**Hand-over after the visit to a contract cleaning and hire firm**

They need a cold water pressure washer driven by a petrol engine, in a wheeled cage. Crews strip paint and clean concrete and site machines where there is no mains power. Two machines they hire now wore out their pumps early. We expect to sell 1,000 a year.

**What it must do**
- At least 300 bar and 13 L/min at the outlet.
- Three hours of steady spraying on one tank.
- Survive the gun being shut for two minutes with the engine running, many times a day.
- Let a workshop change water seals and valves with hand tools, without opening the oil side.

**Moving it**
- Pass a 900 mm gate; at most 1,550 mm long and 1,200 mm high, lance off.
- At most 200 kg dry. One person rolls it over gravel.
- Hoisted onto trucks by one hook, tank full.
- Stay parked on a 5 degree slope.

**What it must fit**
- Their standard engine: V-twin, 20 hp at 3,600 rpm, 12 V starter and pull rope. Level shaft 25.4 mm in diameter, 173 mm above the feet; four M10 foot bolts on 242 x 174 mm.
- Water from a 3/4 in garden hose; their pressure hoses take a 3/8 in quick plug.
- Five 1/4 in quick-connect nozzles, carried on board. Their lance has a 38 mm strap and needs a place within reach between jobs.

It lives outdoors in spray, mud and sun.

**Price and making**
A mid-priced trade machine: cost matters, but they keep machines for years and repair them. We are a metalworking shop that bends, welds, casts and machines. There is no money for large press tools, and the press brake gives each sheet thickness one inner radius.

**Design reasoning**

**Pressure and flow from a 20 hp engine**

Compact wash hose and its fittings are sold for 400 bar, so I work down from there: relief valve at 380 bar, unloader opening at 355, working pressure 345. That leaves reserve over the 300 bar asked for. At about 15 L/min the water takes 345 x 15.3 / 600 = 8.8 kW. With 85% assumed for belts and pump the engine gives 10.4 kW of its 14.9, which spares it on long days.

**A slow pump behind belts**

A pump bolted straight to the engine is shorter and cheaper, but its valves would beat 60 times a second and its seals would see the same rate. The customer's complaint is worn pumps. Pulleys of 86 and 213 mm datum diameter turn the pump at 3,600 x 86 / 213 = 1,454 rpm, or 24 strokes a second. Three 18 mm plungers with a 14.5 mm stroke displace 11.07 cm³ a turn; at 95% filling that is 15.3 L/min.

The belts run at 16 m/s, so 10.4 kW is a net pull of about 640 N, or 213 N for each of three B-section belts. An outside idler would add a bearing and bend the belts backwards, so I move the pump instead. It stands on a folded steel slider, which an M12 bolt draws away from the engine. Slots in the deck give 25 mm inward to fit belts and 38 mm outward for stretch; four M8 bolts from below lock it. The unloader stays on the deck, so hoses join it to the moving pump.

**8.8 kN on each plunger**

345 bar on 18 mm is 8.8 kN. The crankshaft is 42CrMo4 with 40 mm pins. Two neighbouring plungers pressing together bend the middle pin with about 630 N·m, or 100 MPa. Taper roller bearings carry it in turned aluminium housings, and shims set their float.

The connecting rods are cast in A356, a silicon alloy that runs directly on the hardened pins. The big-end bore is 20 mm long between its chamfers, so it carries 8,800 / (40 x 20) = 11 MPa. The small end carries 32 MPa on 16 x 17 mm. A 140 mm rod keeps the side force to 8,800 x 7.25 / 140 = 456 N, taken by a 32 mm crosshead and not by the water seals.

The plungers are bought alumina sleeves, each held on its stainless rod by one bolt. Seals and valves sit in a forged brass manifold. Eight M10 screws release it, and six plugs release the valves, with the crankcase still closed.

**When the gun shuts**

A plain relief valve would pass the full flow at 345 bar, heating the water by 8 K on every pass and loading the engine for nothing. I use an unloader that works on trapped pressure. A check poppet closes and holds pressure in the gun's hose; that pressure lifts a spring-loaded piston, and the pump circulates freely back to its inlet.

The spring gives 815 N on a net 23 mm², which opens at 355 bar. Once open, the pressure acts on 36 mm² against about 1,000 N, so it closes again only below about 280 bar. The gap stops it chattering. A thermal protector on the inlet gallery dumps hot water.

**Four wheels, one hook, one brake**

A two-wheeled barrow is lighter, but with its axle under the engine the user would lift roughly a third of 195 kg. Four pneumatic wheels carry everything. If the rear axle took the whole weight, each 15.9 mm end would see 956 N at 69 mm, or 168 MPa in C45.

The cage is 31.75 mm steel, welded to a folded 3.4 mm deck: two side hoops of tube with a 4.76 mm wall, two handle posts and three cross tubes with a 2.1 mm wall, and a lifting bow of solid bar. The bow stands near the estimated centre of gravity with a full tank.

A hoist jerks, so lifting gear is usually built for a factor of 4 against breaking, and S235 breaks at 360 MPa. Taken as a simple beam, the worst view of it, a bow of the 2.1 mm tube would see 1,950 N x 520 / 4 on 1,361 mm³, or 186 MPa, a factor of 2. The solid bar has 3,142 mm³ and sees 81 MPa. The hoop rail under it has 2,387 mm³ and sees 82 MPa in the same way, so both keep a factor of 4.4. If the rails hold the bow's feet stiff, the welds round them, 4 mm thick at the throat, see 1,950 x 520 / 8 on 3,167 mm³ and 975 N on 399 mm², together 42 MPa.

The bought wheels have no drums, so the parking brake presses a steel shoe into one rear tyre. It goes 10 mm past the lug tips and so 5 mm into the casing, since pressing the 5 mm lugs alone would only bend them. The link passes centre and rests on a stop, where the tyre's spring-back holds it.

With a full tank the machine tips backward at about 10 degrees of slope, because tank and handles sit behind the rear axle. So the handle posts reach down behind the rear wheels as tip stops, to 50 mm above the ground. They touch when the machine has leaned back 14 degrees, with the front wheels 120 mm up, which leaves room to steer. The weight then lies about 185 mm ahead of their feet and 500 mm up, so the machine goes over them only at about 20 degrees of slope. If one post caught the whole 1,950 N and half as much sideways, its 150 mm below the deck would see 107 MPa in bending.

**Fuel, battery and nozzles on the shelf**

A bolted sheet shelf carries a rotationally moulded HDPE tank, the battery and five nozzles. The filler tube stops the fuel at about 19.5 L. The tank's screws pass through slots, because HDPE swells in petrol.

**Making a thousand a year**

- **Sheet parts** are laser cut and folded, with no press tools of their own. Each thickness keeps one bend radius, and holes stay clear of the bends.
- **Tubes** are mandrel bent or sawn straight, and notched where they end on another tube. The lifting bow is round bar, bent hot and notched in the same way. The cage is jig welded, then powder coated.
- **Crankcase and rear cover** are sand cast in A356, with draft and machining stock.
- **Rods and caps**, 3,000 of each, justify a gravity die; each pair is bored together.
- **Manifold and unloader body** are hot forged, then drilled straight. We don't forge and have no money for large press tools, so an outside forge must quote for the dies before release.
- **Small valve parts** are turned from bar.

Engine, wheels, pulleys, belts, bearings, seals, ceramics, valve cartridges, hoses and fittings are bought.

**Order of assembly**

Weld and coat the cage, then bolt in the shelf. On the bench, slide the rods into the crankcase and pass the crankshaft in from the side. Fit caps, bearings and rear cover, then plungers, manifold and valves. Bolt the pump to its slider and bring it in, then the engine. Fit the guard's back plate, pulleys and belts, tension them, and close the guard. Brake, unloader, bypass hose, axles and wheels follow; then tank, battery, pressure hose and nozzles.

**Check against the brief**

- **300 bar, 13 L/min:** the pump gives 345 bar and 15.3 L/min by calculation. A size 3.5 nozzle would need about 367 bar to pass all of that, above the unloader's 355, so the engine has to be governed to 3,400 rpm with the gun open, set at assembly; the model names only the engine's rated speed, 3,600. The lower speed gives 15.3 x 3,400 / 3,600 = 14.4 L/min at 367 x (3,400 / 3,600)² = 327 bar and eases the loads worked out above; nozzle and setting are to be tested together.
- **Three hours' fuel:** met by estimate. 10.4 kW at 0.34 kg/kWh burns 4.8 L/h, which gives about 4 hours.
- **Gun shut for two minutes:** to be tested for water temperature, and for wear over many shut-offs.
- **Pump life:** to be tested.
- **Seals and valves by hand tools:** met, once the pipework is undone.
- **Size:** met, 1,385 x 809 x 1,048 mm against 1,550 x 900 x 1,200.
- **Mass:** about 180 kg dry by estimate against 200, too close to call; the first machine must be weighed.
- **Rolling on gravel by one person:** to be tested, with the 50 mm under the tip stops.
- **One-hook lift:** strength met by calculation, with a factor of 360 / 82 = 4.4 against breaking; to be tested, with the welds and the hanging angle.
- **5 degree slope:** needs 167 N at the tyre. I estimate 400 N on the shoe, which needs a grip of 167 / 400 = 0.42; to be tested wet and muddy.
- **Engine, water connections, nozzles and lance:** met, with foot bolts on 242 x 174 mm, the shaft 173 mm up, a 3/4 in hose swivel, a 3/8 in plug, five 1/4 in nozzles and a 50 mm slot for the 38 mm strap.
- **Outdoor life:** to be tested; the cage is powder coated and the axles are zinc plated.
- **Price:** not costed; bought parts and our own hours have to be priced first.

**Weak spots still open**

- The bypass hose bends at 60 mm radius, tighter than such hose likes. It needs a hose rated for that bend, or a wider loop.
- A cross tube lies 14 mm above the air cleaner, so its lid comes off awkwardly; the tube must move forward, clear of the lid.
- The axles lie in plain sheet ears, which will wear; they need bushes.
- The tank's four moulded-in inserts need a moulder willing to bolt them into the mould.
- The tip stops catch on a step higher than 50 mm when the machine is pulled backward. The buyer has yet to say what steps the crews cross; higher ones call for stops that fold.

**Open points**

- Nozzle test: the 327 bar rests on the assumed 95% filling, so the test must show 300 before release.
- Lift test: no release without it.

design.py (build123d, millimetres) builds the pieces and their assembly, and ends with product, the parts list, where each made piece names the folder of its shop programs. Its other words: bodies: what moves as one, the first standing still; joins: how the copies of a body hold; joints: a tree, each at 0 in the pose drawn; stops: copies that meet at the end of a range; loops: pins that close a linkage; couples: gears, screws, belts and cables; rolls: how it runs on the floor; springs: their two ends; cables: drawn only; order: each copy with the way it comes from, and how far; show: about six seconds of the product at work; along: threaded on before the wire is fixed; in_place: wound, tied or threaded where it sits; carries: the load of its use; yearly: how many are made in a year; spec: the ratings, loads, sizes and flows of such a product. Part 1 of 4:

FILE: design.py
"""Belt-driven petrol pressure washer, 15 L/min at 345 bar, on a four-wheel tube cage."""
from functools import cache
from math import asin, atan2, cos, degrees, hypot, radians, sin, sqrt, tan

from build123d import *


X, Y, Z = Vector(1, 0, 0), Vector(0, 1, 0), Vector(0, 0, 1)
CUT, KEEP = Mode.SUBTRACT, Mode.INTERSECT
BOTH = (-1, 1)

TUBE, TUBE_WALL, HOOP_WALL = 31.75, 2.1, 4.76  # the hoops carry the lifting bow
SHEET, BEND = 3.42, 3.5  # 10 gauge and its inner radius
PLATE, PLATE_BEND = 6.35, 5.5  # 1/4 in and its inner radius
THIN, THIN_BEND = 1.52, 1.6  # 16 gauge
FOLD, THIN_FOLD = SHEET + BEND, THIN + THIN_BEND
M4, M6, M8, M10, M12 = (4, 0.7), (6, 1), (8, 1.25), (10, 1.5), (12, 1.75)
CLEAR = {6: 6.6, 8: 9, 10: 11, 12: 13.5}
G14, G38, G12, G34 = (13.2, 1.337), (16.7, 1.337), (21, 1.814), (26.4, 1.814)  # ports are parallel, ISO 228 and ISO 7-1 Rp; plugs seal on their own gaskets
JIC = (19.05, 1.588)  # 3/4-16 flare thread of a 1/2 in hose end
PORT, STANDOFF = 12, 2  # a fitting's ISO 7-1 taper thread seals so far in, short of its shoulder, at any angle; its taper and sealant are not drawn
LEAD, SLOPE = 1.5, tan(radians(30))  # a sealing bore's mouth is so much wider, and leads in at this slope
BACKUP = 1.2  # a PTFE ring on the low side of each O-ring that faces a gap at full pressure

# Cage: x = 0 on the handle posts
SIDE = 260
RAIL_Z, NOSE_X, HOOP_R, HOOP_FOOT_Z = 860, -909, 120, 217
POST_FOOT_Z, HANDLE_Z, HANDLE_X, POST_R = 50, 988, 455, 89  # the posts' feet are the tip stops
HORN = 7  # a notched tube ends this far short of the other tube's axis
CROSS_TUBES = [(-717, RAIL_Z, 0), (NOSE_X, 496, 90), (289, HANDLE_Z, 0)]  # x, z, turn of the notches
BOW_X, BOW_LEG, BOW_RISE, BOW_R = -298, 56, 177, 50
VENT = 4
GRIP = 138
DECK_Z, DECK_X, DECK_HALF, SKIRT = 240, (-747, -TUBE / 2), 276, 40
DECK_RIBS = (-97, 77, 119)  # they carry the pull of the belts
POST_PLUG = 15
WAND_AT, WAND_ANGLE, WAND_SIZE = (-80, 868), 40, (180, 44)

# Wheels
AXLE_D, AXLE_LENGTH, AXLE_CHAMFER, AXLE_X = 15.875, 794, 0.5, (-683, -198)
TYRE_R, TYRE_HALF, RIM_R, TREADS = 152.5, 61, 78, 26
SPACER, COLLAR, WASHER, HUB = (16.5, 31.75, 16.5), 11, 3, 73.4  # spacer: bore, outside, length
COLLAR_Y = DECK_HALF + SPACER[2]
WHEEL_Y = COLLAR_Y + COLLAR + WASHER + HUB / 2

BRAKE_Y, BRAKE_GAP = -279, 10
HANDLE_PIVOT, HANDLE_ANGLE, HANDLE_CRANK, HANDLE_TAIL, HANDLE_HALF = Vector(-70, 0, 312), 45, 19, 31, 12
HANDLE_KNEE, HANDLE_SPLAY, HANDLE_GRIP = 58, 15, 130  # bent outward, so that fingers clear the post
PAD_PIVOT, PAD_ANGLE, PAD_REACH, PAD_HALF, PAD_SHOE = Vector(-29, 0, 263), 14, 58, 12, (13, 35)
PAD_CRANK, PAD_TAKE_UP = Vector(-25.5, 4.5), 5  # the link's hole; the pivot slides this far toward a worn tyre
LINK_SHEET, LINK_HALF, LINK_HOLE, BRAKE_ON = 4.76, 9, 6.5, 80.3
PIVOT_BUSH, PIVOT_HOLE = (8.2, 12.8, 24), 13.2  # bore, journal, collar
WAVE, WAVE_STRIP = 0.7, 0.3  # room for the wave washer, and its thickness
HANDLE_PIN = HANDLE_PIVOT - X.rotate(Axis.Y, -HANDLE_ANGLE) * HANDLE_CRANK
PAD_PIN = PAD_PIVOT + Vector(PAD_CRANK.X, 0, PAD_CRANK.Y).rotate(Axis.Y, -PAD_ANGLE)
LINK = PAD_PIN - HANDLE_PIN

# Shelf, tank and battery
SHELF_Z, SHELF_X, SHELF_TOP, LIP_X, LIP = 660, (-225, -20), 838, 300, 60
SHELF_FLOOR = SHELF_Z + SHEET
SHELF_HALF = SIDE + 1.5 * SHEET
SHELF_BOLTS = [(-205, 818), (-38, 818)]
RAIL_SIZE, SHELF_RIBS = (450, 90, 26), (-205, -42)
NOZZLES, NOZZLE_HOLE = [(-192 + 38.5 * i, 717) for i in range(5)], 19
TANK_X, TANK_HALF, TANK_HEIGHT, TANK_WALL = (16, 292), 165, 256, 4
WING_X, WING_HALF = (60, 246), 209
NECK_X, NECK_TOP, WELL_DEPTH = 142, 262, 26
NECK_THREAD, NECK_HOLE, MOUTH, FILL_LEVEL = (57.15, 4.233), 50, 44, 195  # 2-1/4-6 neck; its tube stops the fill at 19.5 L
TANK_SCREWS, TANK_SLOT = [(x, s * 120) for x in (70, 240) for s in BOTH], (14, 8)  # the slots let the tank swell in petrol
INSERT, INSERT_THREAD = [(10, 11), (19, 1)], 9  # closed body and flange: the screws clamp the flange to the shelf
FUEL_OUTLET, FUEL_HOLE = (50, 78), 14
BOX_AT, BOX_SIZE, LID_TOP = Vector(-70, -14, SHELF_FLOOR), (144, 236, 176), 222
BATTERY, BOX_FLOOR = (132, 196, 160), 8  # size U1
BOX_SCREWS = [(a * 48, b * 84) for a in BOTH for b in BOTH]

# Engine and belt drive
ENGINE = Vector(-605, 0, 413)
ENGINE_BOLTS, ENGINE_FOOT = [(s * 121, y) for s in BOTH for y in (-124, 50)], 25
KEY_SWITCH, MUFFLER = Vector(255, -199, 57), Vector(0, 183, 336)
PUMP = Vector(-242, 39, 365)  # middle of the crankshaft
ENGINE_SHAFT, PUMP_SHAFT, ENGINE_KEY, PUMP_KEY = 25.4, 25, (6.35, 6.35), (8, 7)
KEY_Y, KEY_LENGTH = 214, 45
PULLEY_Y, PULLEY_WIDTH, BELT_PITCH, DATUM = 213, 63.5, 19.05, (86, 213)  # B section
BUSH_FLANGE, BUSH_GAP, BUSH_SCREW = 10, 2, 26.5  # the gap lets the bolts draw the taper tight
BELT = [(-8.25, 4.5), (8.25, 4.5), (4.75, -6.5), (-4.75, -6.5)]
GUARD_X, GUARD_Y, GUARD_HEIGHT, GUARD_SCREW = (-680, -80), (174, DECK_HALF), 250, (196, 130)
GUARD_BOLTS = [(x, 200) for x in (-640, -390, -140)]
SLIDER_X, SLIDER_TOP, SLIDER_HALF = (-62, 197), 86, 124
SLACKEN, TAKE_UP = 25, 38  # the slider runs in to fit B belts and out as they stretch
SLIDER_TRAVEL, SLOT_SHIFT = SLACKEN + TAKE_UP, (TAKE_UP - SLACKEN) / 2
SLIDER_BOLTS = [(x, s * 108) for x in (-30, 165) for s in BOTH]
LUG, LUG_X, TENSION = (12.7, 30), -100, (98, 214)  # thickness, width of its tongue; the bolt's y and z

# Pump, about its crankshaft
PLUNGER, THROW, ROD_LENGTH = 18, 7.25, 140
CYLINDERS = [(-57, 120), (0, 0), (57, 240)]  # y, crank angle
JOURNAL, JOURNAL_WIDTH, WEB, BEARING_BORE, BEARING, BEARING_Y = 40, 25.5, 55, 30, (62, 21.25), 90
JOURNAL_PLAY, JOURNAL_FILLET, SHIM = 0.08, 2, 0.46  # shims of 0.3 to 0.61 set the end float of the bearings
SEAT, CUP_SEAT = BEARING_BORE + 0.02, BEARING[0] - 0.03  # m6 and N7 for a 32206 bearing
PLAY = 0.05  # a running fit, taken off the shaft
SHAFT_END = 216
CASE_X, CASE_HALF, CASE_WALL, CASE_STOCK, CASE_BORE = (-80, 232), 118, 7, 2.5, 76
CASE_SECTION = [(100, 0), (98.5, 45), (71, 76)]
GUIDE, GUIDE_X, FRONT_WALL, WEEP = 32, 122, 28, (8, 211)
GUIDE_BORE = [(44, 15), (37, 43), (35, 52), (GUIDE, CASE_X[1] - GUIDE_X)]  # retainer, weep room, oil seal, crosshead
OIL_SEAL_MOUTH = (GUIDE_BORE[2][0], GUIDE_BORE[1][1])
FEET, FOOT_Z = [(x, s * 62) for x in (-35, 165) for s in BOTH], -96
FILLER, FILLER_THREAD = Vector(60, 28.5, 83), (20, 1.5)
HOUSING_D, HOUSING_FLANGE, HOUSING_SCREWS = 124, 10, [(a * 35, b * 35) for a in BOTH for b in BOTH]
COVER, COVER_FLANGE, COVER_DOME, COVER_TOP, GASKET = (208, 160), 9, 24, 28, 1
GASKET_SIZE = (COVER[0] - 2, COVER[1] - 2, 9)
COVER_SCREWS = [(a * 92, b * 68) for a in BOTH for b in BOTH]
COVER_PORTS = [(0, 5, G34), (0, -61, G38)]  # sight glass; drain, level with the sump's floor
DRAIN_WINDOW = (-350, 80, 36)  # in the deck under the plug: x, length, width
BIG_END, ROD_WIDTH, ROD_BOLT, ROD_BOSS, CAP_BOSS, EYE, WRIST = 60, 24, 29, 28, 16, 17, 16
ROD_TAP, CAP_HOLE, EYE_D = (M8, 21), (14, 8.2), 25
DOWEL = (CAP_HOLE[1], 10, 8)  # a sleeve round each screw locates the cap: bore, outside, length
ROD_SOCKET, CAP_SOCKET = [(DOWEL[1] + fit, DOWEL[2] / 2 + 0.5) for fit in (-0.02, 0.02)]
CROSSHEAD, SHANK_END, CERAMIC, STEM = (-14, 28), 66, 60, 10
SLINGER, PLUNGER_WASHER = (STEM, 25, 1), (STEM, 16, 1)  # copper, behind and before the ceramic
BOLT_HEAD, BOLT_SHANK, BOLT_LENGTH = (14.287, 4), 8, 21
SEAL_WASHER, OIL_HOLE = (19.5, GUIDE_BORE[0][0] - 0.5, 2.28), 4
SEAL_LIP = 1.3  # a U-seal's free bore is this much under the plunger
FORGE_DRAFT, FORGE_STOCK = 3, 1.5
# Manifold, from its back face
HEAD = PUMP + X * CASE_X[1]
HEAD_FRONT, HEAD_TOP, HEAD_HALF, HEAD_BOLT_FACE = 74, 88, 108, 62
HEAD_BOLTS = [(y, s * 29) for y in (-85.5, -28.5, 28.5, 85.5) for s in BOTH]
INLET, OUTLET = Vector(17, 0, -46), Vector(42, 0, 55)  # axes of the two galleries
INLET_D, OUTLET_D = 14, 13
CHAMBER = [(32, 11), (28, 23), (21, 51)]  # retainer, high pressure seal, plunger
HIGH_SEAL, RETURN = 8, (3, Vector(8.5, 0, -16), 23)  # drilling from between the seals to the inlet gallery: size, place, lean
PLUG_THREAD, PLUG_NOSE, PLUG_LENGTH, PLUG_HEX, PLUG_HEAD, PLUG_RECESS = (30, 1.5), 26, 25, 34.925, 10, (20, 5)
VALVE_HEIGHT, VALVE_LIFT = 20, 3.5
THREAD_END, RELIEF, GLAND_AT = 10.5, 2.5, 18  # of the plugs' fine threads and O-ring grooves, from the shoulder
GLANDS = {1.5: (2, 2.4), 2: (2.6, 3.2)}  # an O-ring's cord: its groove's width, and depth on the diameter

# Unloader, about the crossing of its bores
UNLOADER = Vector(-78, -215, 370)
ARMS = [(X, 38, 46), (-X, 30, 44), (Z, 30, 44), (-Z, 38, 53)]  # way, diameter, length
GAUGE_BOSS = (24, 26)
SPIGOT_THREAD, SPIGOT, SEAT_ROOM, SEAT_D, SEAT_MOUTH = (28, 1.5), 22, 17, 7, 11
BARREL_STEP = (24, 29)  # the outer ring's bore is wider, so that the inner ring passes the drilling untouched
BYPASS_SEAT = (9, 15, 7)  # bore, outside, length; wider than the stem, so that the piston snaps open as the pump unloads
BARREL_X, BARREL_THREAD, BARREL_LENGTH, BARREL_HEX = 8, (33, 1.5), 88, (34.925, 10)
PISTON, PISTON_STEM, PISTON_LIFT, PISTON_SEAT, PISTON_LENGTH = 10.5, 8, 2, -10, 62
BALL, BALL_SEAT = 8, 3  # the spring turns on a ball, which lies in a 90 degree cone so deep
BALL_X = PISTON_SEAT + PISTON_LENGTH - BALL_SEAT + BALL / sqrt(2)
SHUTTER_D, SHUTTER_BACK, DRIVER_SLOT = 11, BARREL_X - PISTON_LIFT - PISTON_SEAT, (1.587, 1.2)
SPRING_X, MAIN_SPRING, PRELOAD = 58, (4.5, 25, 55), 8.4  # wire, outside, fitted length; the preload opens at 355 bar
CAP_X, CAP_D, CAP_LENGTH, RING, KNOB_LENGTH = 82, 38, 37, (42, 8), 92
POPPET_SEAT, POPPET_D, POPPET_LIFT, CHECK_SPRING = 14, 14, 3.5, (0.8, 10.4, 20)
SENSE = (2.5, Vector(20, 0, -12), 38)  # drilling from behind the poppet to the piston: size, place, slope
UNION_HEX, UNION_NOSE, UNION_LENGTH, NIPPLE_HEX = 31.75, 25, 17, 21.9
BLOCK, BLOCK_BOLT, BLOCK_PORT_Z, BLOCK_BORE = (50.8, 63.5, 38.1), 23, 15, 10

# Plumbing
STRAINER = HEAD + INLET - Y * (HEAD_HALF + 39)
INLET_TEE, OUTLET_TEE = STRAINER - Y * 64, HEAD + OUTLET - Y * (HEAD_HALF + 39)
ELBOW, FLARE, HOSE_D, FERRULES = 23, 16, 18, (78, 44)
ELBOWS = [(OUTLET_TEE - Y * (20 + ELBOW), -90), (UNLOADER - X * (ARMS[1][2] + ELBOW), 180), (INLET_TEE - X * (32 + ELBOW), 180)]
PRESSURE_ENDS = [UNLOADER + Z * (ARMS[2][2] + 12), ELBOWS[0][0] + Z * FLARE]
BYPASS_ENDS = [ELBOWS[1][0] + Z * FLARE, ELBOWS[2][0] + Z * FLARE]
LOOP_Z, PRESSURE_BEND = 615, 90  # the pressure hose loops under the shelf, no tighter than its rated radius
PRESSURE_LOOP = [(60, 80, LOOP_Z), (380, -70, LOOP_Z)]  # corners of its straight runs
BYPASS_KNEE, BYPASS_BEND, BYPASS_LOOP = 470, 60, [(-145, -172, 585), (-30, -122, 585)]


# ---------------------------------------------------------------- features
def at(point, way=Z):
    return Plane(Vector(point), z_dir=way).location


def rod(d, start, way, length, mode=Mode.ADD):
    add(Solid.make_cylinder(d / 2, length, Plane(Vector(start), z_dir=way)), mode=mode)


def bore(start, way, steps):
    """A stepped hole: (diameter, depth) for each step."""
    for d, depth in steps:
        rod(d, start, way, depth, CUT)


def tapped(thread, depth):
    """Steps of a blind thread and the drilled room under it."""
    d, pitch = thread
    drill = d - pitch
    return [(d, depth), (round(drill, 1) if drill < 13 else round(2 * drill) / 2, depth + round(2 * pitch))]


def lead_in(start, way, d, depth=0, wider=LEAD):
    """The cone at the mouth of a bore d that begins at depth."""
    turned([(d + wider, depth), (d, depth + wider / 2 / SLOPE)], at(start, way), CUT)


def gland(d, z, cord, backup=BACKUP):
    """The groove under z for an O-ring that seals in a bore d: diameter, lower wall, width."""
    width, depth = GLANDS[cord]
    return (d - depth, z - width - backup, width + backup)


def block(xs, ys, zs, corner=0, edge=0, mode=Mode.ADD):
    """A box between limits, with its upright corners and its top edge rounded."""
    box = Solid.make_box(xs[1] - xs[0], ys[1] - ys[0], zs[1] - zs[0], Plane((xs[0], ys[0], zs[0])))
    if corner:
        box = box.fillet(corner, box.edges().filter_by(Axis.Z))
    if edge:
        box = box.fillet(edge, box.edges().group_by(Axis.Z)[-1])
    add(box, mode=mode)


def prism(points, plane, length, mode=Mode.ADD, taper=0, both=False):
    face = plane * Face(Wire.make_polygon(points))
    add(extrude(face, length, plane.z_dir, both=both, taper=taper, mode=Mode.PRIVATE), mode=mode)


def turned(profile, place=Location(), mode=Mode.ADD):
    """A solid of revolution from its outline (diameter, z), closed along the axis."""
    points = [(0, profile[0][1]), *profile, (0, profile[-1][1])]
    add(place * Solid.revolve(Face(Wire.make_polygon([(d / 2, 0, z) for d, z in points])), 360, Axis.Z), mode=mode)


def hexagon(flats, start, way, length, mode=Mode.ADD):
    corners = [tuple((X * (flats / sqrt(3))).rotate(Axis.Z, 60 * i)) for i in range(6)]
    prism(corners, Plane(Vector(start), z_dir=way), length, mode)


def groove(d, z, width, place=Location()):
    add(place * (Solid.make_cylinder(d / 2 + 6, width, Plane.XY.offset(z)) - Solid.make_cylinder(d / 2, width, Plane.XY.offset(z))), mode=CUT)


def flange(start, end, out, up, height, t=SHEET, r=BEND, angle=90):
    """A bend and its leg, on an edge of a plate's outer face."""
    run, plane = Vector(end) - Vector(start), Plane(Vector(start), x_dir=out, z_dir=out.cross(up))
    leg = X.rotate(Axis.Z, angle) * (height - r - t)
    outer, inner = [Y * (r + t) - Y.rotate(Axis.Z, angle) * k for k in (r + t, r)]
    with BuildSketch(plane) as section:
        with BuildLine():
            RadiusArc((0, 0), outer, -r - t)
            Polyline(outer, outer + leg, inner + leg, inner)
            RadiusArc(inner, (0, t), r)
            Line((0, t), (0, 0))
        make_face()
    extrude(section.sketch, run.length, run.normalized())


def piped(corners, radius, d, wall=0):
    """Tube along straight runs and bends of one radius."""
    with BuildPart() as tube:
        with BuildLine() as path:
            FilletPolyline(*corners, radius=radius)
        with BuildSketch(Plane(Vector(corners[0]), z_dir=Vector(corners[1]) - Vector(corners[0]))):
            Circle(d / 2)
            if wall:
                Circle(d / 2 - wall, mode=CUT)
        sweep(path=path.wire())
    return tube.part


def make_ring(inside, outside, length):
    with BuildPart() as ring:
        rod(outside, (0, 0, 0), Z, length)
        rod(inside, (0, 0, 0), Z, length, CUT)
    return ring.part


# ---------------------------------------------------------------- cage
HOOP_PATH = [(DECK_X[0], 0, HOOP_FOOT_Z), (NOSE_X, 0, HOOP_FOOT_Z), (NOSE_X, 0, RAIL_Z), (-HORN, 0, RAIL_Z)]
POST_PATH = [(0, 0, POST_FOOT_Z), (0, 0, HANDLE_Z), (HANDLE_X, 0, HANDLE_Z)]
BOW_PATH = [(0, -SIDE, HORN), (0, -SIDE, BOW_LEG), (0, 0, BOW_RISE), (0, SIDE, BOW_LEG), (0, SIDE, HORN)]


def make_side_hoop():
    with BuildPart() as hoop:
        add(piped(HOOP_PATH, HOOP_R, TUBE, HOOP_WALL))
        rod(TUBE, (0, 0, RAIL_Z - TUBE), Z, 2 * TUBE, CUT)
    return hoop.part


def make_handle_post():
    return piped(POST_PATH, POST_R, TUBE, TUBE_WALL)


def make_cross_tube():
    with BuildPart() as tube:
        with BuildSketch(Plane.XZ):
            Circle(TUBE / 2)
            Circle(TUBE / 2 - TUBE_WALL, mode=CUT)
        extrude(amount=SIDE - HORN, both=True)
        for s in BOTH:
            rod(TUBE, (-TUBE, s * SIDE, 0), X, 2 * TUBE, CUT)
        rod(VENT, (0, 0, 0), X, TUBE, CUT)
    return tube.part


def make_lifting_bow():
    with BuildPart() as bow:
        add(piped(BOW_PATH, BOW_R, TUBE))  # solid bar
        for s in BOTH:
            rod(TUBE, (-TUBE, s * SIDE, 0), X, 2 * TUBE, CUT)
    return bow.part


DECK_HOLES = (
    [(ENGINE.X + x, y, CLEAR[10]) for x, y in ENGINE_BOLTS]
    + [(UNLOADER.X, UNLOADER.Y + s * BLOCK_BOLT, CLEAR[8]) for s in BOTH]
    + [(x, y, CLEAR[6]) for x, y in GUARD_BOLTS]
)


def make_deck():
    x0, x1, half, relief = DECK_X[0] + FOLD, DECK_X[1] - FOLD, DECK_HALF - FOLD, 3
    drop = TYRE_R - DECK_Z
    with BuildPart() as deck:
        with BuildSketch():
            with Locations(((x0 + x1) / 2, 0)):
                Rectangle(x1 - x0, 2 * half)
            with Locations(*[(x, s * half) for x in (x0, x1) for s in BOTH]):
                Circle(relief, mode=CUT)
            for x, y, d in DECK_HOLES:
                with Locations((x, y)):
                    Circle(d / 2, mode=CUT)
            with Locations(*[(PUMP.X + x + SLOT_SHIFT, PUMP.Y + y) for x, y in SLIDER_BOLTS]):
                SlotCenterToCenter(SLIDER_TRAVEL, CLEAR[8], mode=CUT)
            with Locations((DRAIN_WINDOW[0], PUMP.Y)):
                SlotOverall(*DRAIN_WINDOW[1:], mode=CUT)
            with Locations((LUG_X + SLOT_SHIFT, TENSION[0])):
                RectangleRounded(LUG[0] + SLIDER_TRAVEL + 3, LUG[1] + 4, 2, mode=CUT)
        extrude(amount=-SHEET)
        for x, out in ((x0, -X), (x1, X)):
            flange((x, relief - half, 0), (x, half - relief, 0), out, -Z, SKIRT)
        for s in BOTH:
            flange((x0 + relief, s * half, 0), (x1 - relief, s * half, 0), Y * s, -Z, SKIRT)
        with BuildSketch(Plane.XZ.offset(DECK_HALF - SHEET), Plane.XZ.offset(-DECK_HALF)):
            for x in AXLE_X:  # axle ears
                Polygon((x - 48, -SKIRT), (x - 20, drop - 22), (x + 20, drop - 22), (x + 48, -SKIRT), align=None)
                with Locations((x, drop)):
                    Circle(SPACER[0] / 2, mode=CUT)
            Polygon((DECK_X[0], -SKIRT), (DECK_X[1], -SKIRT), (DECK_X[1], -FOLD - 2), (DECK_X[0], -FOLD - 2), align=None)  # closes the corners
        extrude(amount=SHEET)
        rod(CLEAR[12], (DECK_X[1], TENSION[0], TENSION[1] - DECK_Z), -X, SHEET, CUT)
    return deck.part


def make_deck_rib():
    """Its upper edge lies on y = 0; it is cut 1 short at the front, for the weld."""
    x0, x1, depth = DECK_X[0] + SHEET + 1, DECK_X[1] - SHEET, SKIRT - SHEET
    with BuildPart() as rib:
        with BuildSketch() as outline:
            Polygon((x0, -depth), (x1, -depth), (x1, 0), (x0, 0), align=None)
            chamfer(outline.vertices().group_by(Axis.Y)[-1], 6)
        extrude(amount=PLATE)
    return rib.part

def make_shelf_tab():
    with BuildPart() as tab:
        with BuildSketch():
            Polygon((SHELF_X[0], -60), (-TUBE / 2, -60), (-TUBE / 2, -TUBE / 2), (SHELF_X[0], -TUBE / 2), align=None)
            with Locations(*[(x, z - RAIL_Z) for x, z in SHELF_BOLTS]):
                Circle(CLEAR[8] / 2, mode=CUT)
        extrude(amount=SHEET)
    return tab.part


def make_wand_bracket():
    length, width = WAND_SIZE
    with BuildPart() as bracket:
        with BuildSketch():
            Rectangle(length, width, align=(Align.MIN, Align.CENTER))
            with Locations((62, 4)):
                SlotOverall(50, 17, mode=CUT)
        extrude(amount=SHEET)
        flange((0, -width / 2, 0), (0, 2, 0), -X, Z, 48)
    return bracket.part

def make_brake_gusset():
    post = -sqrt((TUBE / 2) ** 2 - (BRAKE_Y + BRAKE_GAP + PLATE + SIDE) ** 2)
    top = HANDLE_PIVOT.Z - HANDLE_PIVOT.X + (HANDLE_HALF + PLATE_BEND) * sqrt(2)
    low = PAD_PIVOT.Z - PAD_PIVOT.X - (PAD_HALF + 2) * sqrt(2)
    with BuildPart() as gusset:
        with BuildSketch():
            Polygon((DECK_Z - top, DECK_Z), (DECK_Z - low, DECK_Z), (post, post + low), (post, post + top), align=None)
            with Locations((HANDLE_PIVOT.X, HANDLE_PIVOT.Z)):
                Circle(4.2, mode=CUT)
            with Locations((PAD_PIVOT.X - PAD_TAKE_UP / 2, PAD_PIVOT.Z)):
                SlotCenterToCenter(PAD_TAKE_UP, 8.4, mode=CUT)
        extrude(amount=PLATE)
    return gusset.part


# ---------------------------------------------------------------- brake and wheels
def make_brake_handle():
    tail, half, stock = -HANDLE_TAIL, HANDLE_HALF, (PLATE, PLATE_BEND)
    with BuildPart() as handle:
        with BuildSketch() as outline:
            Polygon((tail, -half), (HANDLE_KNEE, -half), (HANDLE_KNEE, half), (tail, half), align=None)
            fillet(outline.vertices().filter_by(lambda v: v.X < 0 and v.Y < 0), half)
            Circle(PIVOT_HOLE / 2, mode=CUT)
            with Locations((-HANDLE_CRANK, 0)):
                Circle(LINK_HOLE / 2, mode=CUT)
        extrude(amount=PLATE)
        flange((HANDLE_KNEE, -half, 0), (HANDLE_KNEE, half, 0), X, Z, HANDLE_GRIP + sum(stock), *stock, HANDLE_SPLAY)
        fillet(handle.edges().filter_by(lambda e: abs(e.length - PLATE) < 0.01).group_by(Axis.X)[-1], 5)
        flange((tail, half, 0), (tail + 12, half, 0), Y, Z, 26, *stock)  # stops the link past centre
        flange((28, half, PLATE), (44, half, PLATE), Y, -Z, 26, *stock)  # rests on the gusset when off
    return handle.part


def make_brake_link():
    with BuildPart() as link:
        with BuildSketch():
            SlotCenterPoint((LINK.length / 2, 0), (0, 0), 2 * LINK_HALF)
            with Locations((0, 0), (LINK.length, 0)):
                Circle(LINK_HOLE / 2, mode=CUT)
        extrude(amount=LINK_SHEET)
    return link.part


def make_brake_pad():
    root, half, (low, high) = PLATE + PLATE_BEND - PAD_REACH, PAD_HALF, PAD_SHOE
    with BuildPart() as pad:
        with BuildSketch() as outline:
            Polygon((half, -half), (half, half), (root + 4, high), (root, high), (root, low), (root + 8, -4), (-16, -half), align=None)
            fillet(outline.vertices().group_by(Axis.X)[-1], 8)
            Circle(PIVOT_HOLE / 2, mode=CUT)
            with Locations(PAD_CRANK):
                Circle(LINK_HOLE / 2, mode=CUT)
        extrude(amount=PLATE)
        flange((root, low, 0), (root, high, 0), -X, Z, 76, PLATE, PLATE_BEND)
    return pad.part


BUSH_OUTSIDE = [(PIVOT_BUSH[2], 0), (PIVOT_BUSH[2], BRAKE_GAP - WAVE), (PIVOT_BUSH[1], BRAKE_GAP - WAVE), (PIVOT_BUSH[1], BRAKE_GAP + PLATE)]


def make_pivot_bush():
    with BuildPart() as bush:
        turned(BUSH_OUTSIDE)
        Hole(PIVOT_BUSH[0] / 2)
    return bush.part


def make_axle():
    with BuildPart() as axle:
        Cylinder(AXLE_D / 2, AXLE_LENGTH)
        chamfer(axle.edges().filter_by(GeomType.CIRCLE), AXLE_CHAMFER)
    return axle.part


def make_axle_spacer():
    return make_ring(*SPACER)


def make_collar():
    with BuildPart() as collar:
        add(make_ring(AXLE_D + 0.02, 28.6, COLLAR))
        rod(6, (0, 0, COLLAR / 2), X, 15, CUT)
    return collar.part


def make_rim():
    half = [(18, HUB / 2), (18, 4), (42, 4), (48, 9), (66, 9), (74, 18), (75, 44), (82, 49), (84, 46), (RIM_R, 42)]
    with BuildPart() as rim:
        with BuildSketch(Plane.XZ):
            Polygon((8.05, HUB / 2), *half, *[(r, -w) for r, w in half[::-1]], (8.05, -HUB / 2), align=None)
        revolve(axis=Axis.Z)
        add(piped([(60, 0, 8), (60, 0, 30), (52, -22, 38)], 6, 7))
    return rim.part


def make_tyre():
    """Drawn solid, without its tube"""
    def casing(grow):
        r, w = TYRE_R - 5 + grow, TYRE_HALF - 1 + grow / 3
        half = [(RIM_R, 42), (84, 46), (112, w + 3), (r - 9, w - 4), (r, 24)]
        with BuildPart() as body:
            with BuildSketch(Plane.XZ) as section:
                Polygon(*half, *[(x, -y) for x, y in half[::-1]], align=None)
                fillet(section.vertices().filter_by(lambda v: v.X == 112), 45)
            revolve(axis=Axis.Z)
        return body.part

    chevron, step = [(-15, -11), (2, -11), (13, 0), (2, 11), (-15, 11), (-5, 0)], 360 / TREADS
    lugs = [([(u, w + row) for u, w in chevron], step / 2 * i) for i, row in enumerate((-36, -12, 12, 36))]
    lugs += [([(-6, s * 49), (6, s * 49), (6, s * 70), (-6, s * 70)], turn) for s in BOTH for turn in (0, step / 2)]
    ways = [(points, X.rotate(Axis.Z, turn + step * (i + 0.25))) for points, turn in lugs for i in range(TREADS)]
    with BuildPart() as tyre:
        add([Solid.extrude(Face(Wire.make_polygon([way * 126 + Z.cross(way) * u + Z * w for u, w in points])), way * 30) for points, way in ways])
        add(casing(5), mode=KEEP)
        add(casing(0))
    return tyre.part


def make_grip():
    with BuildPart() as grip:
        block((-17.5, 17.5), (-17.5, 17.5), (0, GRIP), 11, 2)
        for i in range(7):
            block((-18.5, 18.5), (-18.5, 18.5), (19.5 * i, 19.5 * i + 17.5), 12)
        rod(TUBE - 1, (0, 0, 0), Z, GRIP - 5, CUT)
        rod(12, (0, 0, GRIP), -Z, 2, CUT)
    return grip.part


# ---------------------------------------------------------------- shelf, tank, battery, nozzles
def make_shelf():
    x0, x1, half, lip = *SHELF_X, SHELF_HALF - FOLD, LIP_X - FOLD
    edge = [(x0, half), (x1, half), (x1, WING_HALF + 5), (WING_X[1] + 5, WING_HALF + 5), (WING_X[1] + 5, TANK_HALF), (lip, TANK_HALF)]
    with BuildPart() as shelf:
        with BuildSketch() as floor:
            Polygon(*[(x, -y) for x, y in edge], *edge[::-1], align=None)
            fillet(floor.vertices().filter_by(lambda v: x0 < v.X < lip and abs(v.Y) < half), 10)
            for x, y in TANK_SCREWS:
                with Locations((x, y)):
                    SlotOverall(*TANK_SLOT, rotation=degrees(atan2(y, x - sum(TANK_X) / 2)), mode=CUT)
            with Locations(*[(BOX_AT.X + x, BOX_AT.Y + y) for x, y in BOX_SCREWS]):
                Circle(CLEAR[6] / 2, mode=CUT)
            with Locations(FUEL_OUTLET):
                Circle(16, mode=CUT)
        extrude(amount=SHEET)
        for s in BOTH:
            flange((x0, s * half, 0), (x1, s * half, 0), Y * s, Z, SHELF_TOP - SHELF_Z)
        flange((lip, -TANK_HALF, 0), (lip, TANK_HALF, 0), X, Z, LIP)
        for x, z in SHELF_BOLTS:
            rod(CLEAR[8], (x, -SHELF_HALF, z - SHELF_Z), Y, 2 * SHELF_HALF, CUT)
        for x, z in NOZZLES:
            rod(NOZZLE_HOLE, (x, -SHELF_HALF, z - SHELF_Z), Y, SHEET, CUT)
    return shelf.part


def make_shelf_rail():
    length, width, depth = RAIL_SIZE
    half = width / 2 - FOLD
    with BuildPart() as rail:
        block((0, length), (-half, half), (0, SHEET))
        for s in BOTH:
            flange((0, s * half, 0), (length, s * half, 0), Y * s, Z, depth)
    return rail.part


def make_shelf_rib():
    """From the rail to the side wall; its upper edge lies on y = 0."""
    start, end, depth = RAIL_SIZE[1] / 2, SHELF_HALF - FOLD, RAIL_SIZE[2]
    with BuildPart() as rib:
        with BuildSketch():
            Polygon((start, 0), (start, -depth), (end - 45, -depth), (end, -7), (end, 0), align=None)
        extrude(amount=PLATE)
    return rib.part


def tank_body(inset):
    """The tank's skin, or the room that lies inset inside it."""
    (x0, x1), (w0, w1), floor = TANK_X, WING_X, TANK_HEIGHT - WELL_DEPTH
    with BuildPart() as body:
        with BuildSketch(Plane.XY.offset(inset)) as plan:
            with Locations(((x0 + x1) / 2, 0)):
                Rectangle(x1 - x0, 2 * TANK_HALF)
            with Locations(((w0 + w1) / 2, 0)):
                Rectangle(w1 - w0, 2 * WING_HALF)
            fillet(plan.vertices(), 17)
            if inset:
                offset(amount=-inset)
        extrude(amount=TANK_HEIGHT - 2 * inset)
        fillet(body.edges().filter_by(Plane.XY), 12 - inset)
        with Locations(*[((w0 + w1) / 2, s * (TANK_HALF + 6), TANK_HEIGHT + 8) for s in BOTH]):  # a furrow along each wing
            bar = Solid.make_cylinder(12 + inset, w1 - w0 - 30 + 2 * inset, Plane.YZ.offset((w0 - w1) / 2 + 15 - inset))
            add(bar.fillet(11 + inset, bar.edges().filter_by(GeomType.CIRCLE)), mode=CUT)
        with BuildSketch(Plane.XY.offset(floor - inset)):
            SlotCenterPoint((NECK_X + 100, 0), (NECK_X, 0), 2 * (62 + inset * tan(radians(25))))
        well = extrude(amount=WELL_DEPTH + 2 * inset, taper=-40, mode=Mode.PRIVATE)
        add(well.solid().fillet(8 + inset, well.edges().group_by(Axis.Z)[0]), mode=CUT)
        for d, depth in INSERT[::-1]:
            pin = Solid.make_cylinder(d / 2 + inset, depth + inset)
            with Locations(*TANK_SCREWS):
                add(pin.fillet(inset, [pin.edges().sort_by(Axis.Z)[-1]]) if inset else pin, mode=CUT)
    return body.part


def make_fuel_tank():
    with BuildPart() as tank:
        add(tank_body(0))
        add(tank_body(TANK_WALL), mode=CUT)
        rod(NECK_HOLE, (NECK_X, 0, TANK_HEIGHT - WELL_DEPTH), -Z, TANK_WALL, CUT)
        rod(FUEL_HOLE, (*FUEL_OUTLET, 0), Z, TANK_WALL, CUT)
    return tank.part


def make_filler_neck():
    floor = TANK_HEIGHT - WELL_DEPTH - NECK_TOP
    with BuildPart() as neck:
        turned([(NECK_HOLE - 0.2, FILL_LEVEL - NECK_TOP), (NECK_HOLE - 0.2, floor), (72, floor), (72, floor + 5), (NECK_THREAD[0], floor + 5), (NECK_THREAD[0], 0)])
        Hole(MOUTH / 2)
        rod(1.5, (0, 0, floor - TANK_WALL - 2), X, NECK_HOLE, CUT)  # lets the tank breathe above the fuel
    return neck.part


def make_fuel_cap():
    with BuildPart() as cap:
        turned([(76, -14), (76, 6), (64, 9), (60, 14), (40, 16)])
        with PolarLocations(38, 10):
            block((-5, 6), (-5, 5), (-14, 5), 3)
        rod(NECK_THREAD[0], (0, 0, 2), -Z, 16, CUT)
        rod(3, (0, 0, 2), Z, 14, CUT)  # vent
    return cap.part


def make_grommet(inside, hole, outside, wall):
    with BuildPart() as grommet:
        turned([(outside, -3), (outside, 0), (hole, 0), (hole, wall), (hole + 3, wall), (hole, wall + 3)])
        rod(inside, (0, 0, -3), Z, wall + 6, CUT)
    return grommet.part


def make_fuel_valve():
    with BuildPart() as valve:
        turned([(18, -28), (18, -3), (9, -3), (9, 7), (10.5, 7), (8, 12)])
        rod(7, (0, 0, -20), -X, 28)
        block((-2, 2), (-14, 14), (-38, -28))
        rod(5, (0, 0, 12), -Z, 34, CUT)
        rod(4.5, (0, 0, -20), -X, 28, CUT)
    return valve.part


def make_battery_box():
    w, l, h = BOX_SIZE
    with BuildPart() as box:
        block((-w / 2, w / 2), (-l / 2, l / 2), (0, h), 10)
        block((3 - w / 2, w / 2 - 3), (3 - l / 2, l / 2 - 3), (40, h), 7, mode=CUT)
        with Locations((0, 0, BOX_FLOOR)):
            Box(BATTERY[0] + 0.4, BATTERY[1] + 0.4, h, align=(Align.CENTER, Align.CENTER, Align.MIN), mode=CUT)
        block((-26, 26), (-l, l), (0, 1.5), mode=CUT)
        for s in BOTH:
            prism([(s * l / 2, 98), (s * (l / 2 + 26), 98), (s * (l / 2 + 22), 124), (s * l / 2, 138)], Plane.YZ, 46, both=True)
            block((-26, 26), sorted((s * l / 2, s * (l / 2 + 2))), (0, h), mode=CUT)
        for x, y in BOX_SCREWS:
            bore((x, y, BOX_FLOOR), -Z, [(14, 4), (CLEAR[6], BOX_FLOOR)])
    return box.part


LID_EDGE = [(BOX_SIZE[1] / 2 + 6, BOX_SIZE[2] - 18), (BOX_SIZE[1] / 2 + 6, BOX_SIZE[2]), (BOX_SIZE[1] / 2 - 16, LID_TOP)]


def make_battery_lid():
    w, l, h = BOX_SIZE
    with BuildPart() as lid:
        block((-w / 2 - 6, w / 2 + 6), (-l / 2 - 6, l / 2 + 6), (h - 18, h))
        with BuildSketch(Plane.XY.offset(h)):
            Rectangle(w + 12, l + 12)
        with BuildSketch(Plane.XY.offset(LID_TOP)):
            Rectangle(w - 32, l - 32)
        loft()
        for a in BOTH:
            for b in BOTH:
                with BuildSketch(Plane.XY.offset(h - 18)):
                    with Locations((a * (w / 2 - 14), b * (l / 2 - 14))):
                        RectangleRounded(48, 48, 10)
                with BuildSketch(Plane.XY.offset(LID_TOP + 6)):
                    with Locations((a * (w / 2 - 26), b * (l / 2 - 28))):
                        RectangleRounded(36, 38, 8)
                loft()
                rod(16, (a * (w / 2 - 26), b * (l / 2 - 28), LID_TOP + 4), Z, 2, CUT)
        block((-w / 2 - 0.3, w / 2 + 0.3), (-l / 2 - 0.3, l / 2 + 0.3), (h - 18, h), 10, mode=CUT)
        with BuildSketch(Plane.XY.offset(h)):
            Rectangle(w - 8, l - 8)
        extrude(amount=LID_TOP - h - 3, taper=16, mode=CUT)
        block((-20, 20), (-30, 30), (BOX_FLOOR + BATTERY[2], LID_TOP - 2))  # holds the battery down
        for s in BOTH:  # cable ways
            rod(14, (0, s * 56, h + 14), -X, w, CUT)
    return lid.part


def make_battery_strap():
    l = BOX_SIZE[1] / 2
    half = [(l, 1.5), (l, LID_EDGE[0][1] - 14), *LID_EDGE]
    with BuildPart() as strap:
        with BuildSketch(Plane.YZ):
            inner = Polygon(*half, *[(-y, z) for y, z in half[::-1]], align=None)
            offset(amount=1.4, kind=Kind.INTERSECTION)
            add(inner, mode=CUT)
        extrude(amount=24, both=True)
        prism([(-30, LID_TOP + 1), (36, LID_TOP + 1), (26, LID_TOP + 10), (-24, LID_TOP + 16)], Plane.YZ, 24, both=True)
    return strap.part


def make_buckle():
    with BuildPart() as buckle:
        block((-32, 32), (-38, 44), (1.4, 6), 5)
        block((-24, 24), (-30, 36), (0, 6), mode=CUT)
    return buckle.part


def make_battery():
    w, l, h = BATTERY
    with BuildPart() as battery:
        block((-w / 2, w / 2), (-l / 2, l / 2), (0, h), 5, 3)
        for s in BOTH:
            block((-42, -36), (s * 56 - 9, s * 56 + 9), (h, h + 28))
    return battery.part


def make_nozzle():
    with BuildPart() as nozzle:  # 1/4 in quick plug, size 3.5; the black one's wider soap orifice is drawn alike
        turned([(10, -20), (11.8, -19), (11.8, -14), (9.5, -13), (9.5, -11), (11.8, -10), (11.8, 3), (15, 3), (15, 10), (12, 10), (12, 22)])
        bore((0, 0, -20), Z, [(6, 36), (1.1, 42)])
    return nozzle.part


def make_nozzle_head():
    with BuildPart() as head:
        block((-13, 13), (-17, 17), (15, 21), 9)
        rod(20, (0, 0, 10), Z, 5)
        rod(12, (0, 0, 10), Z, 11, CUT)
    return head.part


# ---------------------------------------------------------------- engine, about its crankshaft
BASE_Z = DECK_Z - ENGINE.Z
SHROUD_Y, STARTER_Y, BANK = (-245, -146), -327, 38


def make_engine_block():
    with BuildPart() as engine:
        block((-141, 141), (-146, 72), (BASE_Z, BASE_Z + ENGINE_FOOT), 14)
        half = [(80, BASE_Z + 20), (84, -70), (140, -10), (140, 150), (95, 317)]
        prism(half + [(-x, z) for x, z in half[::-1]], Plane.XZ.offset(-24), 24 - SHROUD_Y[1])
        block((-84, 84), (24, 100), (BASE_Z + 20, 130), 10, 8)
        turned([(150, 100), (150, 122), (90, 122), (80, GUARD_Y[0] - 4)], at((0, 0, 0), Y))  # bearing boss
        for s in BOTH:
            with Locations(Rot(Y=s * BANK)):
                block((-62, 62), (-132, 12), (120, 250), 20)
                for i in range(6):
                    block((-76, 76), (-140, 24), (160 + 15 * i, 166 + 15 * i), 20)
                block((-76, 76), (-140, 24), (250, 296), 20, 6)
                block((-52, 52), (-92, 18), (296, 336), 26, 16)
                turned([(40, 330), (40, 342), (26, 342), (26, 338)], Pos(s * 14, -36))
                hexagon(16, (s * 14, -36, 338), Z, 10)
                rod(46, (-s * 26, -62, 320), Z, 28)
                block((-s * 26 - 4, -s * 26 + 4), (-82, -42), (348, 356))
                rod(26, (s * 20, -116, 290), Z, 18)
        rod(74, (160, -80, -10), Y, 120)  # starter motor
        rod(10, (170, 40, 0), Y, 14)
        for x, y in ENGINE_BOLTS:
            rod(CLEAR[10], (x, y, BASE_Z), Z, ENGINE_FOOT, CUT)
        rod(ENGINE_SHAFT + 0.1, (0, 62, 0), Y, GUARD_Y[0], CUT)
    return engine.part


def make_fan_shroud():
    front, back = SHROUD_Y
    with BuildPart() as shroud:
        with BuildSketch(Plane.XZ.offset(-back)) as scroll:
            half = [(72, -165), (220, -34), (220, 204)]
            Polygon(*half, *[(-x, z) for x, z in half[::-1]], align=None)
            fillet(scroll.vertices().filter_by(lambda v: v.Y < 0), 165)
        extrude(amount=back - front)
        fillet(shroud.faces().sort_by(Axis.Y)[0].edges(), 11)
        for z, half, face in ((204, 208, front + 12), (240, 204, front + 16), (317, 146, front + 22)):
            with BuildSketch(Plane.XY.offset(z)):
                with Locations((0, (face + back) / 2)):
                    RectangleRounded(2 * half, back - face, 12)
        loft(ruled=True)
        block((-125, 110), (front - 5, front + 30), (215, 317), 10)
        for s in BOTH:
            rod(34, (s * 168, front + 12, 268), Y, 26, CUT)
    return shroud.part


def make_harness_clip():
    with BuildPart() as clip:
        block((190, 229), (-182, -168), (240, 260), 3)
        add(make_fan_shroud(), mode=CUT)
    return clip.part


SHROUD_SCREWS = [(x, SHROUD_Y[0] - 5, 293) for x in (-108, 93)] + [(s * 168, SHROUD_Y[0] + 38, 268) for s in BOTH]
STARTER_SCREWS = [(147, a, -264) for a in (25, 115, 205, 305)] + [(116, a, -316) for a in (10, 70, 310)]  # radius, angle, y


def make_recoil_starter():
    place, face = at((0, 0, 0), -Y), -STARTER_Y
    with BuildPart() as starter:
        turned([(316, 245), (310, 262), (262, 263), (254, 280), (220, 310), (196, face - 3), (184, face), (78, face), (76, face - 2), (70, face - 2), (68, face)], place)
        rod(30, (-100, -295, -22), -X, 42)
        with BuildSketch(Plane.XZ.offset(face - 8)):
            with PolarLocations(68, 28):
                SlotOverall(42, 5)
        extrude(amount=8, mode=CUT)
        vents = [(r, y, 18 + 60 * i, 44) for r, y in ((101, 309), (108, 299), (115, 288), (124, 274)) for i in range(6)]
        vents += [(r, 252, 33 + 90 * i + 38 * k, 34) for r in (139, 146) for i in range(4) for k in (0, 1)]
        slots = [(Face(Wire.make_polygon([(r, -y, 0), (r + 4, -y, 0), (r + 4, -face, 0), (r, -face, 0)])).rotate(Axis.Y, -start), span) for r, y, start, span in vents]
        add([Solid.revolve(slot, span, Axis((0, 0, 0), -Y)) for slot, span in slots], mode=CUT)
        for r, a, y in STARTER_SCREWS:
            rod(20, (r * cos(radians(a)), y, r * sin(radians(a))), Y, SHROUD_Y[0] - y)
    return starter.part


def make_starter_grip():
    with BuildPart() as grip:
        rod(18, (0, 0, 0), -Z, 52)
        block((-14, 14), (-48, 48), (-72, -50), 6)
        for x in (-7, 0, 7):
            block((x - 1, x + 1), (-40, 40), (-72, -70), mode=CUT)
        with Locations(*[(s * 14, 0, z) for s in BOTH for z in (-66, -61, -56)]):
            Box(2, 80, 1.5, mode=CUT)
    return grip.part


def make_air_cleaner():
    with BuildPart() as cleaner:
        block((-148, 148), (-255, 5), (317, 347), 26)
        block((-151, 151), (-258, 8), (347, 357), 28, 2)
        block((-146, 146), (-253, 3), (357, 417), 26, 14)
        block((-148, 148), (-255, 5), (357, 372), 27, 1.5)
        for s in BOTH:
            for y in (-200, -30):
                block((s * 140 - 16, s * 140 + 16), (y - 24, y + 24), (385, 417), 8, mode=CUT)
                block((s * 148 - 9, s * 148 + 9), (y - 14, y + 14), (335, 392), 4, 3)
    return cleaner.part


def make_control_panel():
    with BuildPart() as panel:
        block((-60, 46), (-256, -250), (212, 317))
        with BuildSketch(Plane.XZ.offset(256)):
            with Locations((-7, 236)):
                with HexLocations(6, 9, 3):
                    Circle(3.5)
        extrude(amount=-3, mode=CUT)
    return panel.part


def make_throttle_lever():
    with BuildPart() as lever:
        block((-148, -62), (-298, -278), (246, 268), 4, 3)
        block((-82, -70), (-280, -250), (254, 260))
    return lever.part


def make_choke_knob():
    with BuildPart() as knob:
        turned([(12, 0), (12, 22), (28, 24), (28, 30), (22, 33)])
    return knob.part


def make_key_box():
    with BuildPart() as box:
        block((226, 284), (-193, -120), (-47, 152), 5, 4)
        block((220, 226), (-185, -150), (30, 140))
        block((220, 290), (-158, -156), (-47, 152), mode=CUT)
        block((220, 282), (-158, -156), (-45, 150))
    return box.part


def make_key_plate():
    with BuildPart() as plate:
        prism([(-193, -42), (-193, 142), (-196, 142), (-196, 100), (KEY_SWITCH.Y, 92), (KEY_SWITCH.Y, 22), (-196, 14), (-196, -42)], Plane.YZ.offset(229), 52)
        for i in range(7):
            block((229, 281), (-197, -195), (-36 + 7 * i, -34 + 7 * i), mode=CUT)
        for z, face in ((28, KEY_SWITCH.Y), (35, KEY_SWITCH.Y), (84, KEY_SWITCH.Y), (118, -196)):
            block((229, 281), (face, face + 1), (z, z + 2), mode=CUT)
        rod(14.2, KEY_SWITCH, Y, 6, CUT)
    return plate.part


def make_key_switch():
    with BuildPart() as switch:
        turned([(14, -6), (14, 0), (32, 0), (32, 9), (26, 12)])
        block((-2, 2), (-8, 8), (12, 22))
    return switch.part


MUFFLER_X, SHIELD_R = (-178, 252), 90
MUFFLER_SCREWS = [((x, -SHIELD_R * sin(radians(38)), SHIELD_R * cos(radians(38))), Z.rotate(Axis.X, 38)) for x in (-115, 185)] + [((x, -92, 44), Z) for x in (-68, 140)]

def make_muffler():
    x0, x1 = MUFFLER_X
    with BuildPart() as muffler:
        turned([(140, x0 + 6), (146, x0), (160, x0), (160, x1), (146, x1), (140, x1 - 6)], at((0, 0, 0), X))
        rod(46, (x0 + 6, -30, -20), -X, 52)
        rod(42, (x0 - 46, -30, -20), X, 45, CUT)
        prism([(-159, 18), (-110, 38), (-62, 38), (-62, 44), (-112, 44), (-159, 24)], Plane.YZ.offset(-85), 250)
        for x in (-85, 159):
            prism([(-159, 18), (-110, 39), (-62, 39), (-40, -66), (-159, -66)], Plane.YZ.offset(x), 6)
        for x in (-20, 40, 100):
            prism([(-159, 22), (-112, 42), (-64, 42), (-64, 47), (-112, 52)], Plane.YZ.offset(x), 4)
        for x in (-150, 190):
            add(piped([(x, -20, -60), (x, -60, -145), (x, -159, -145)], 60, 36))
    return muffler.part

def make_heat_shield():
    x0, x1 = MUFFLER_X
    with BuildPart() as shield:
        with BuildSketch(Plane.YZ.offset(x0)):
            Circle(SHIELD_R)
            Circle(SHIELD_R - 1, mode=CUT)
            Polygon((0, 0), (-100, 90), (-100, -100), (60, -100), align=None, mode=CUT)
        extrude(amount=x1 - x0)
        for (x, _, _), way in MUFFLER_SCREWS[:2]:
            rod(14, X * x + way * 79, way, SHIELD_R - 79.5)
        rod(160, (x0, 0, 0), X, x1 - x0, CUT)
        holes = [(X * (x0 + 62 + 18 * i + 9 * (row % 2)), Z.rotate(Axis.X, 31 - 7 * row)) for row in range(12) for i in range(17)]
        add([Solid.make_cylinder(3.2, 6, Plane(p + way * (SHIELD_R - 4), z_dir=way)) for p, way in holes], mode=CUT)
    return shield.part


def make_engine_screw():
    with BuildPart() as screw:
        rod(15, (0, 0, 0), Z, 1.5)
        hexagon(11, (0, 0, 1.5), Z, 5)
    return screw.part


# ---------------------------------------------------------------- belt drive
def keyway(shaft, key, y):
    """Cuts the seat of a parallel key, on the +x side of a shaft that lies along y."""
    with BuildSketch(Plane((shaft / 2 - key[1] / 2 - 0.5, y, 0), x_dir=Y, z_dir=X)) as seat:
        SlotOverall(KEY_LENGTH, key[0])
    extrude(seat.sketch, 10, mode=CUT)


def make_engine_shaft():
    with BuildPart() as shaft:
        rod(ENGINE_SHAFT, (0, 62, 0), Y, PUMP.Y + SHAFT_END - 62)
        keyway(ENGINE_SHAFT, ENGINE_KEY, KEY_Y)
    return shaft.part


def make_key(shaft, key):
    with BuildPart() as part:
        with BuildSketch(Plane((shaft / 2 - key[1] / 2 - 0.5, 0, 0), x_dir=Y, z_dir=X)):
            SlotOverall(KEY_LENGTH, key[0])
        extrude(amount=key[1])
    return part.part


TAPER = [(38, -PULLEY_WIDTH / 2), (42, PULLEY_WIDTH / 2)]


def make_pulley(datum):
    r, half, along = datum / 2, PULLEY_WIDTH / 2, at((0, 0, 0), Y)
    vee = [(-8.25, 4.5), (-4, -8.85), (4, -8.85), (8.25, 4.5)]
    with BuildPart() as pulley:
        turned([(datum + 9, -half), *[(2 * (r + h), w + i * BELT_PITCH) for i in (-1, 0, 1) for w, h in vee], (datum + 9, half)], along)
        turned(TAPER, along, CUT)
        for s in BOTH:
            rod(M6[0], (0, half, s * BUSH_SCREW), -Y, 16, CUT)
        if datum > 150:
            for s in BOTH:
                add(at((0, s * 7, 0), Y * s) * make_ring(72, datum - 32, half), mode=CUT)
            with BuildSketch(Plane.XZ):
                with PolarLocations(63, 6):
                    Circle(23)
            extrude(amount=half, both=True, mode=CUT)
    return pulley.part


def make_bush(shaft, key):
    half = PULLEY_WIDTH / 2 + BUSH_GAP
    with BuildPart() as bush:  # one outline for both catalogue sizes
        turned(TAPER + [(TAPER[1][0], half), (66, half), (66, half + BUSH_FLANGE)], at((0, 0, 0), Y))
        rod(shaft + 0.15, (0, -50, 0), Y, 100, CUT)
        block((0, shaft / 2 + key[1] / 2 - 0.3), (-50, half - 4), (-key[0] / 2, key[0] / 2), mode=CUT)
        block((-40, 0), (-50, 50), (-0.75, 0.75), mode=CUT)
        rod(M6[0], (0, half + BUSH_FLANGE / 2, 0), X, 40, CUT)
        for s in BOTH:
            rod(CLEAR[6], (0, half, s * BUSH_SCREW), Y, BUSH_FLANGE, CUT)
    return bush.part


def make_belt():
    """About the engine's shaft, with the pump's shaft along +x."""
    span, (small, large) = hypot(PUMP.X - ENGINE.X, PUMP.Z - ENGINE.Z), (d / 2 for d in DATUM)
    lean = asin((large - small) / span)
    a, b = (-small * sin(lean), small * cos(lean)), (span - large * sin(lean), large * cos(lean))
    with BuildPart() as belt:
        with BuildLine() as path:
            Line(a, b)
            ThreePointArc(b, (span + large, 0), (b[0], -b[1]))
            Line((b[0], -b[1]), (a[0], -a[1]))
            ThreePointArc((a[0], -a[1]), (-small, 0), a)
        with BuildSketch(Plane(a, x_dir=-Z, z_dir=(cos(lean), sin(lean), 0))):
            Polygon(*BELT[::-1], align=None)
        sweep(path=path.wire())
    return belt.part


SLIDER_HEIGHT = PUMP.Z + FOOT_Z - DECK_Z


def make_pump_slider():
    x0, x1 = SLIDER_X
    with BuildPart() as slider:
        block(SLIDER_X, (FOLD - SLIDER_TOP, SLIDER_TOP - FOLD), (SLIDER_HEIGHT - SHEET, SLIDER_HEIGHT))
        for s in BOTH:
            knee, toe = s * (SLIDER_TOP - FOLD), s * (SLIDER_TOP + BEND)
            flange((x0, knee, SLIDER_HEIGHT), (x1, knee, SLIDER_HEIGHT), Y * s, -Z, SLIDER_HEIGHT - 10)
            flange((x0, toe, 0), (x1, toe, 0), -Y * s, Z, 10)
            block(SLIDER_X, sorted((toe, s * SLIDER_HALF)), (0, SHEET))
        with BuildSketch():
            with Locations(*SLIDER_BOLTS):
                Circle(CLEAR[8] / 2)
            with Locations(*FEET):
                Circle(CLEAR[10] / 2)
        extrude(amount=SLIDER_HEIGHT, mode=CUT)
    return slider.part


def make_tension_lug():
    """A bulkhead across the slider, with a tongue through the deck; its origin is on the bolt."""
    top, low = DECK_Z + SLIDER_HEIGHT - SHEET - TENSION[1], DECK_Z + 1.5 - TENSION[1]
    left, right = (PUMP.Y - TENSION[0] + s * (SLIDER_TOP - SHEET - 0.5) for s in BOTH)
    with BuildPart() as lug:
        with BuildSketch() as outline:
            Polygon((left, top), (left, low), (-LUG[1] / 2, low), (-LUG[1] / 2, -16), (LUG[1] / 2, -16), (LUG[1] / 2, low), (right, low), (right, top), align=None)
            chamfer(outline.vertices().group_by(Axis.Y)[-1], 4)
            Circle(M12[0] / 2, mode=CUT)
        extrude(amount=LUG[0])
    return lug.part
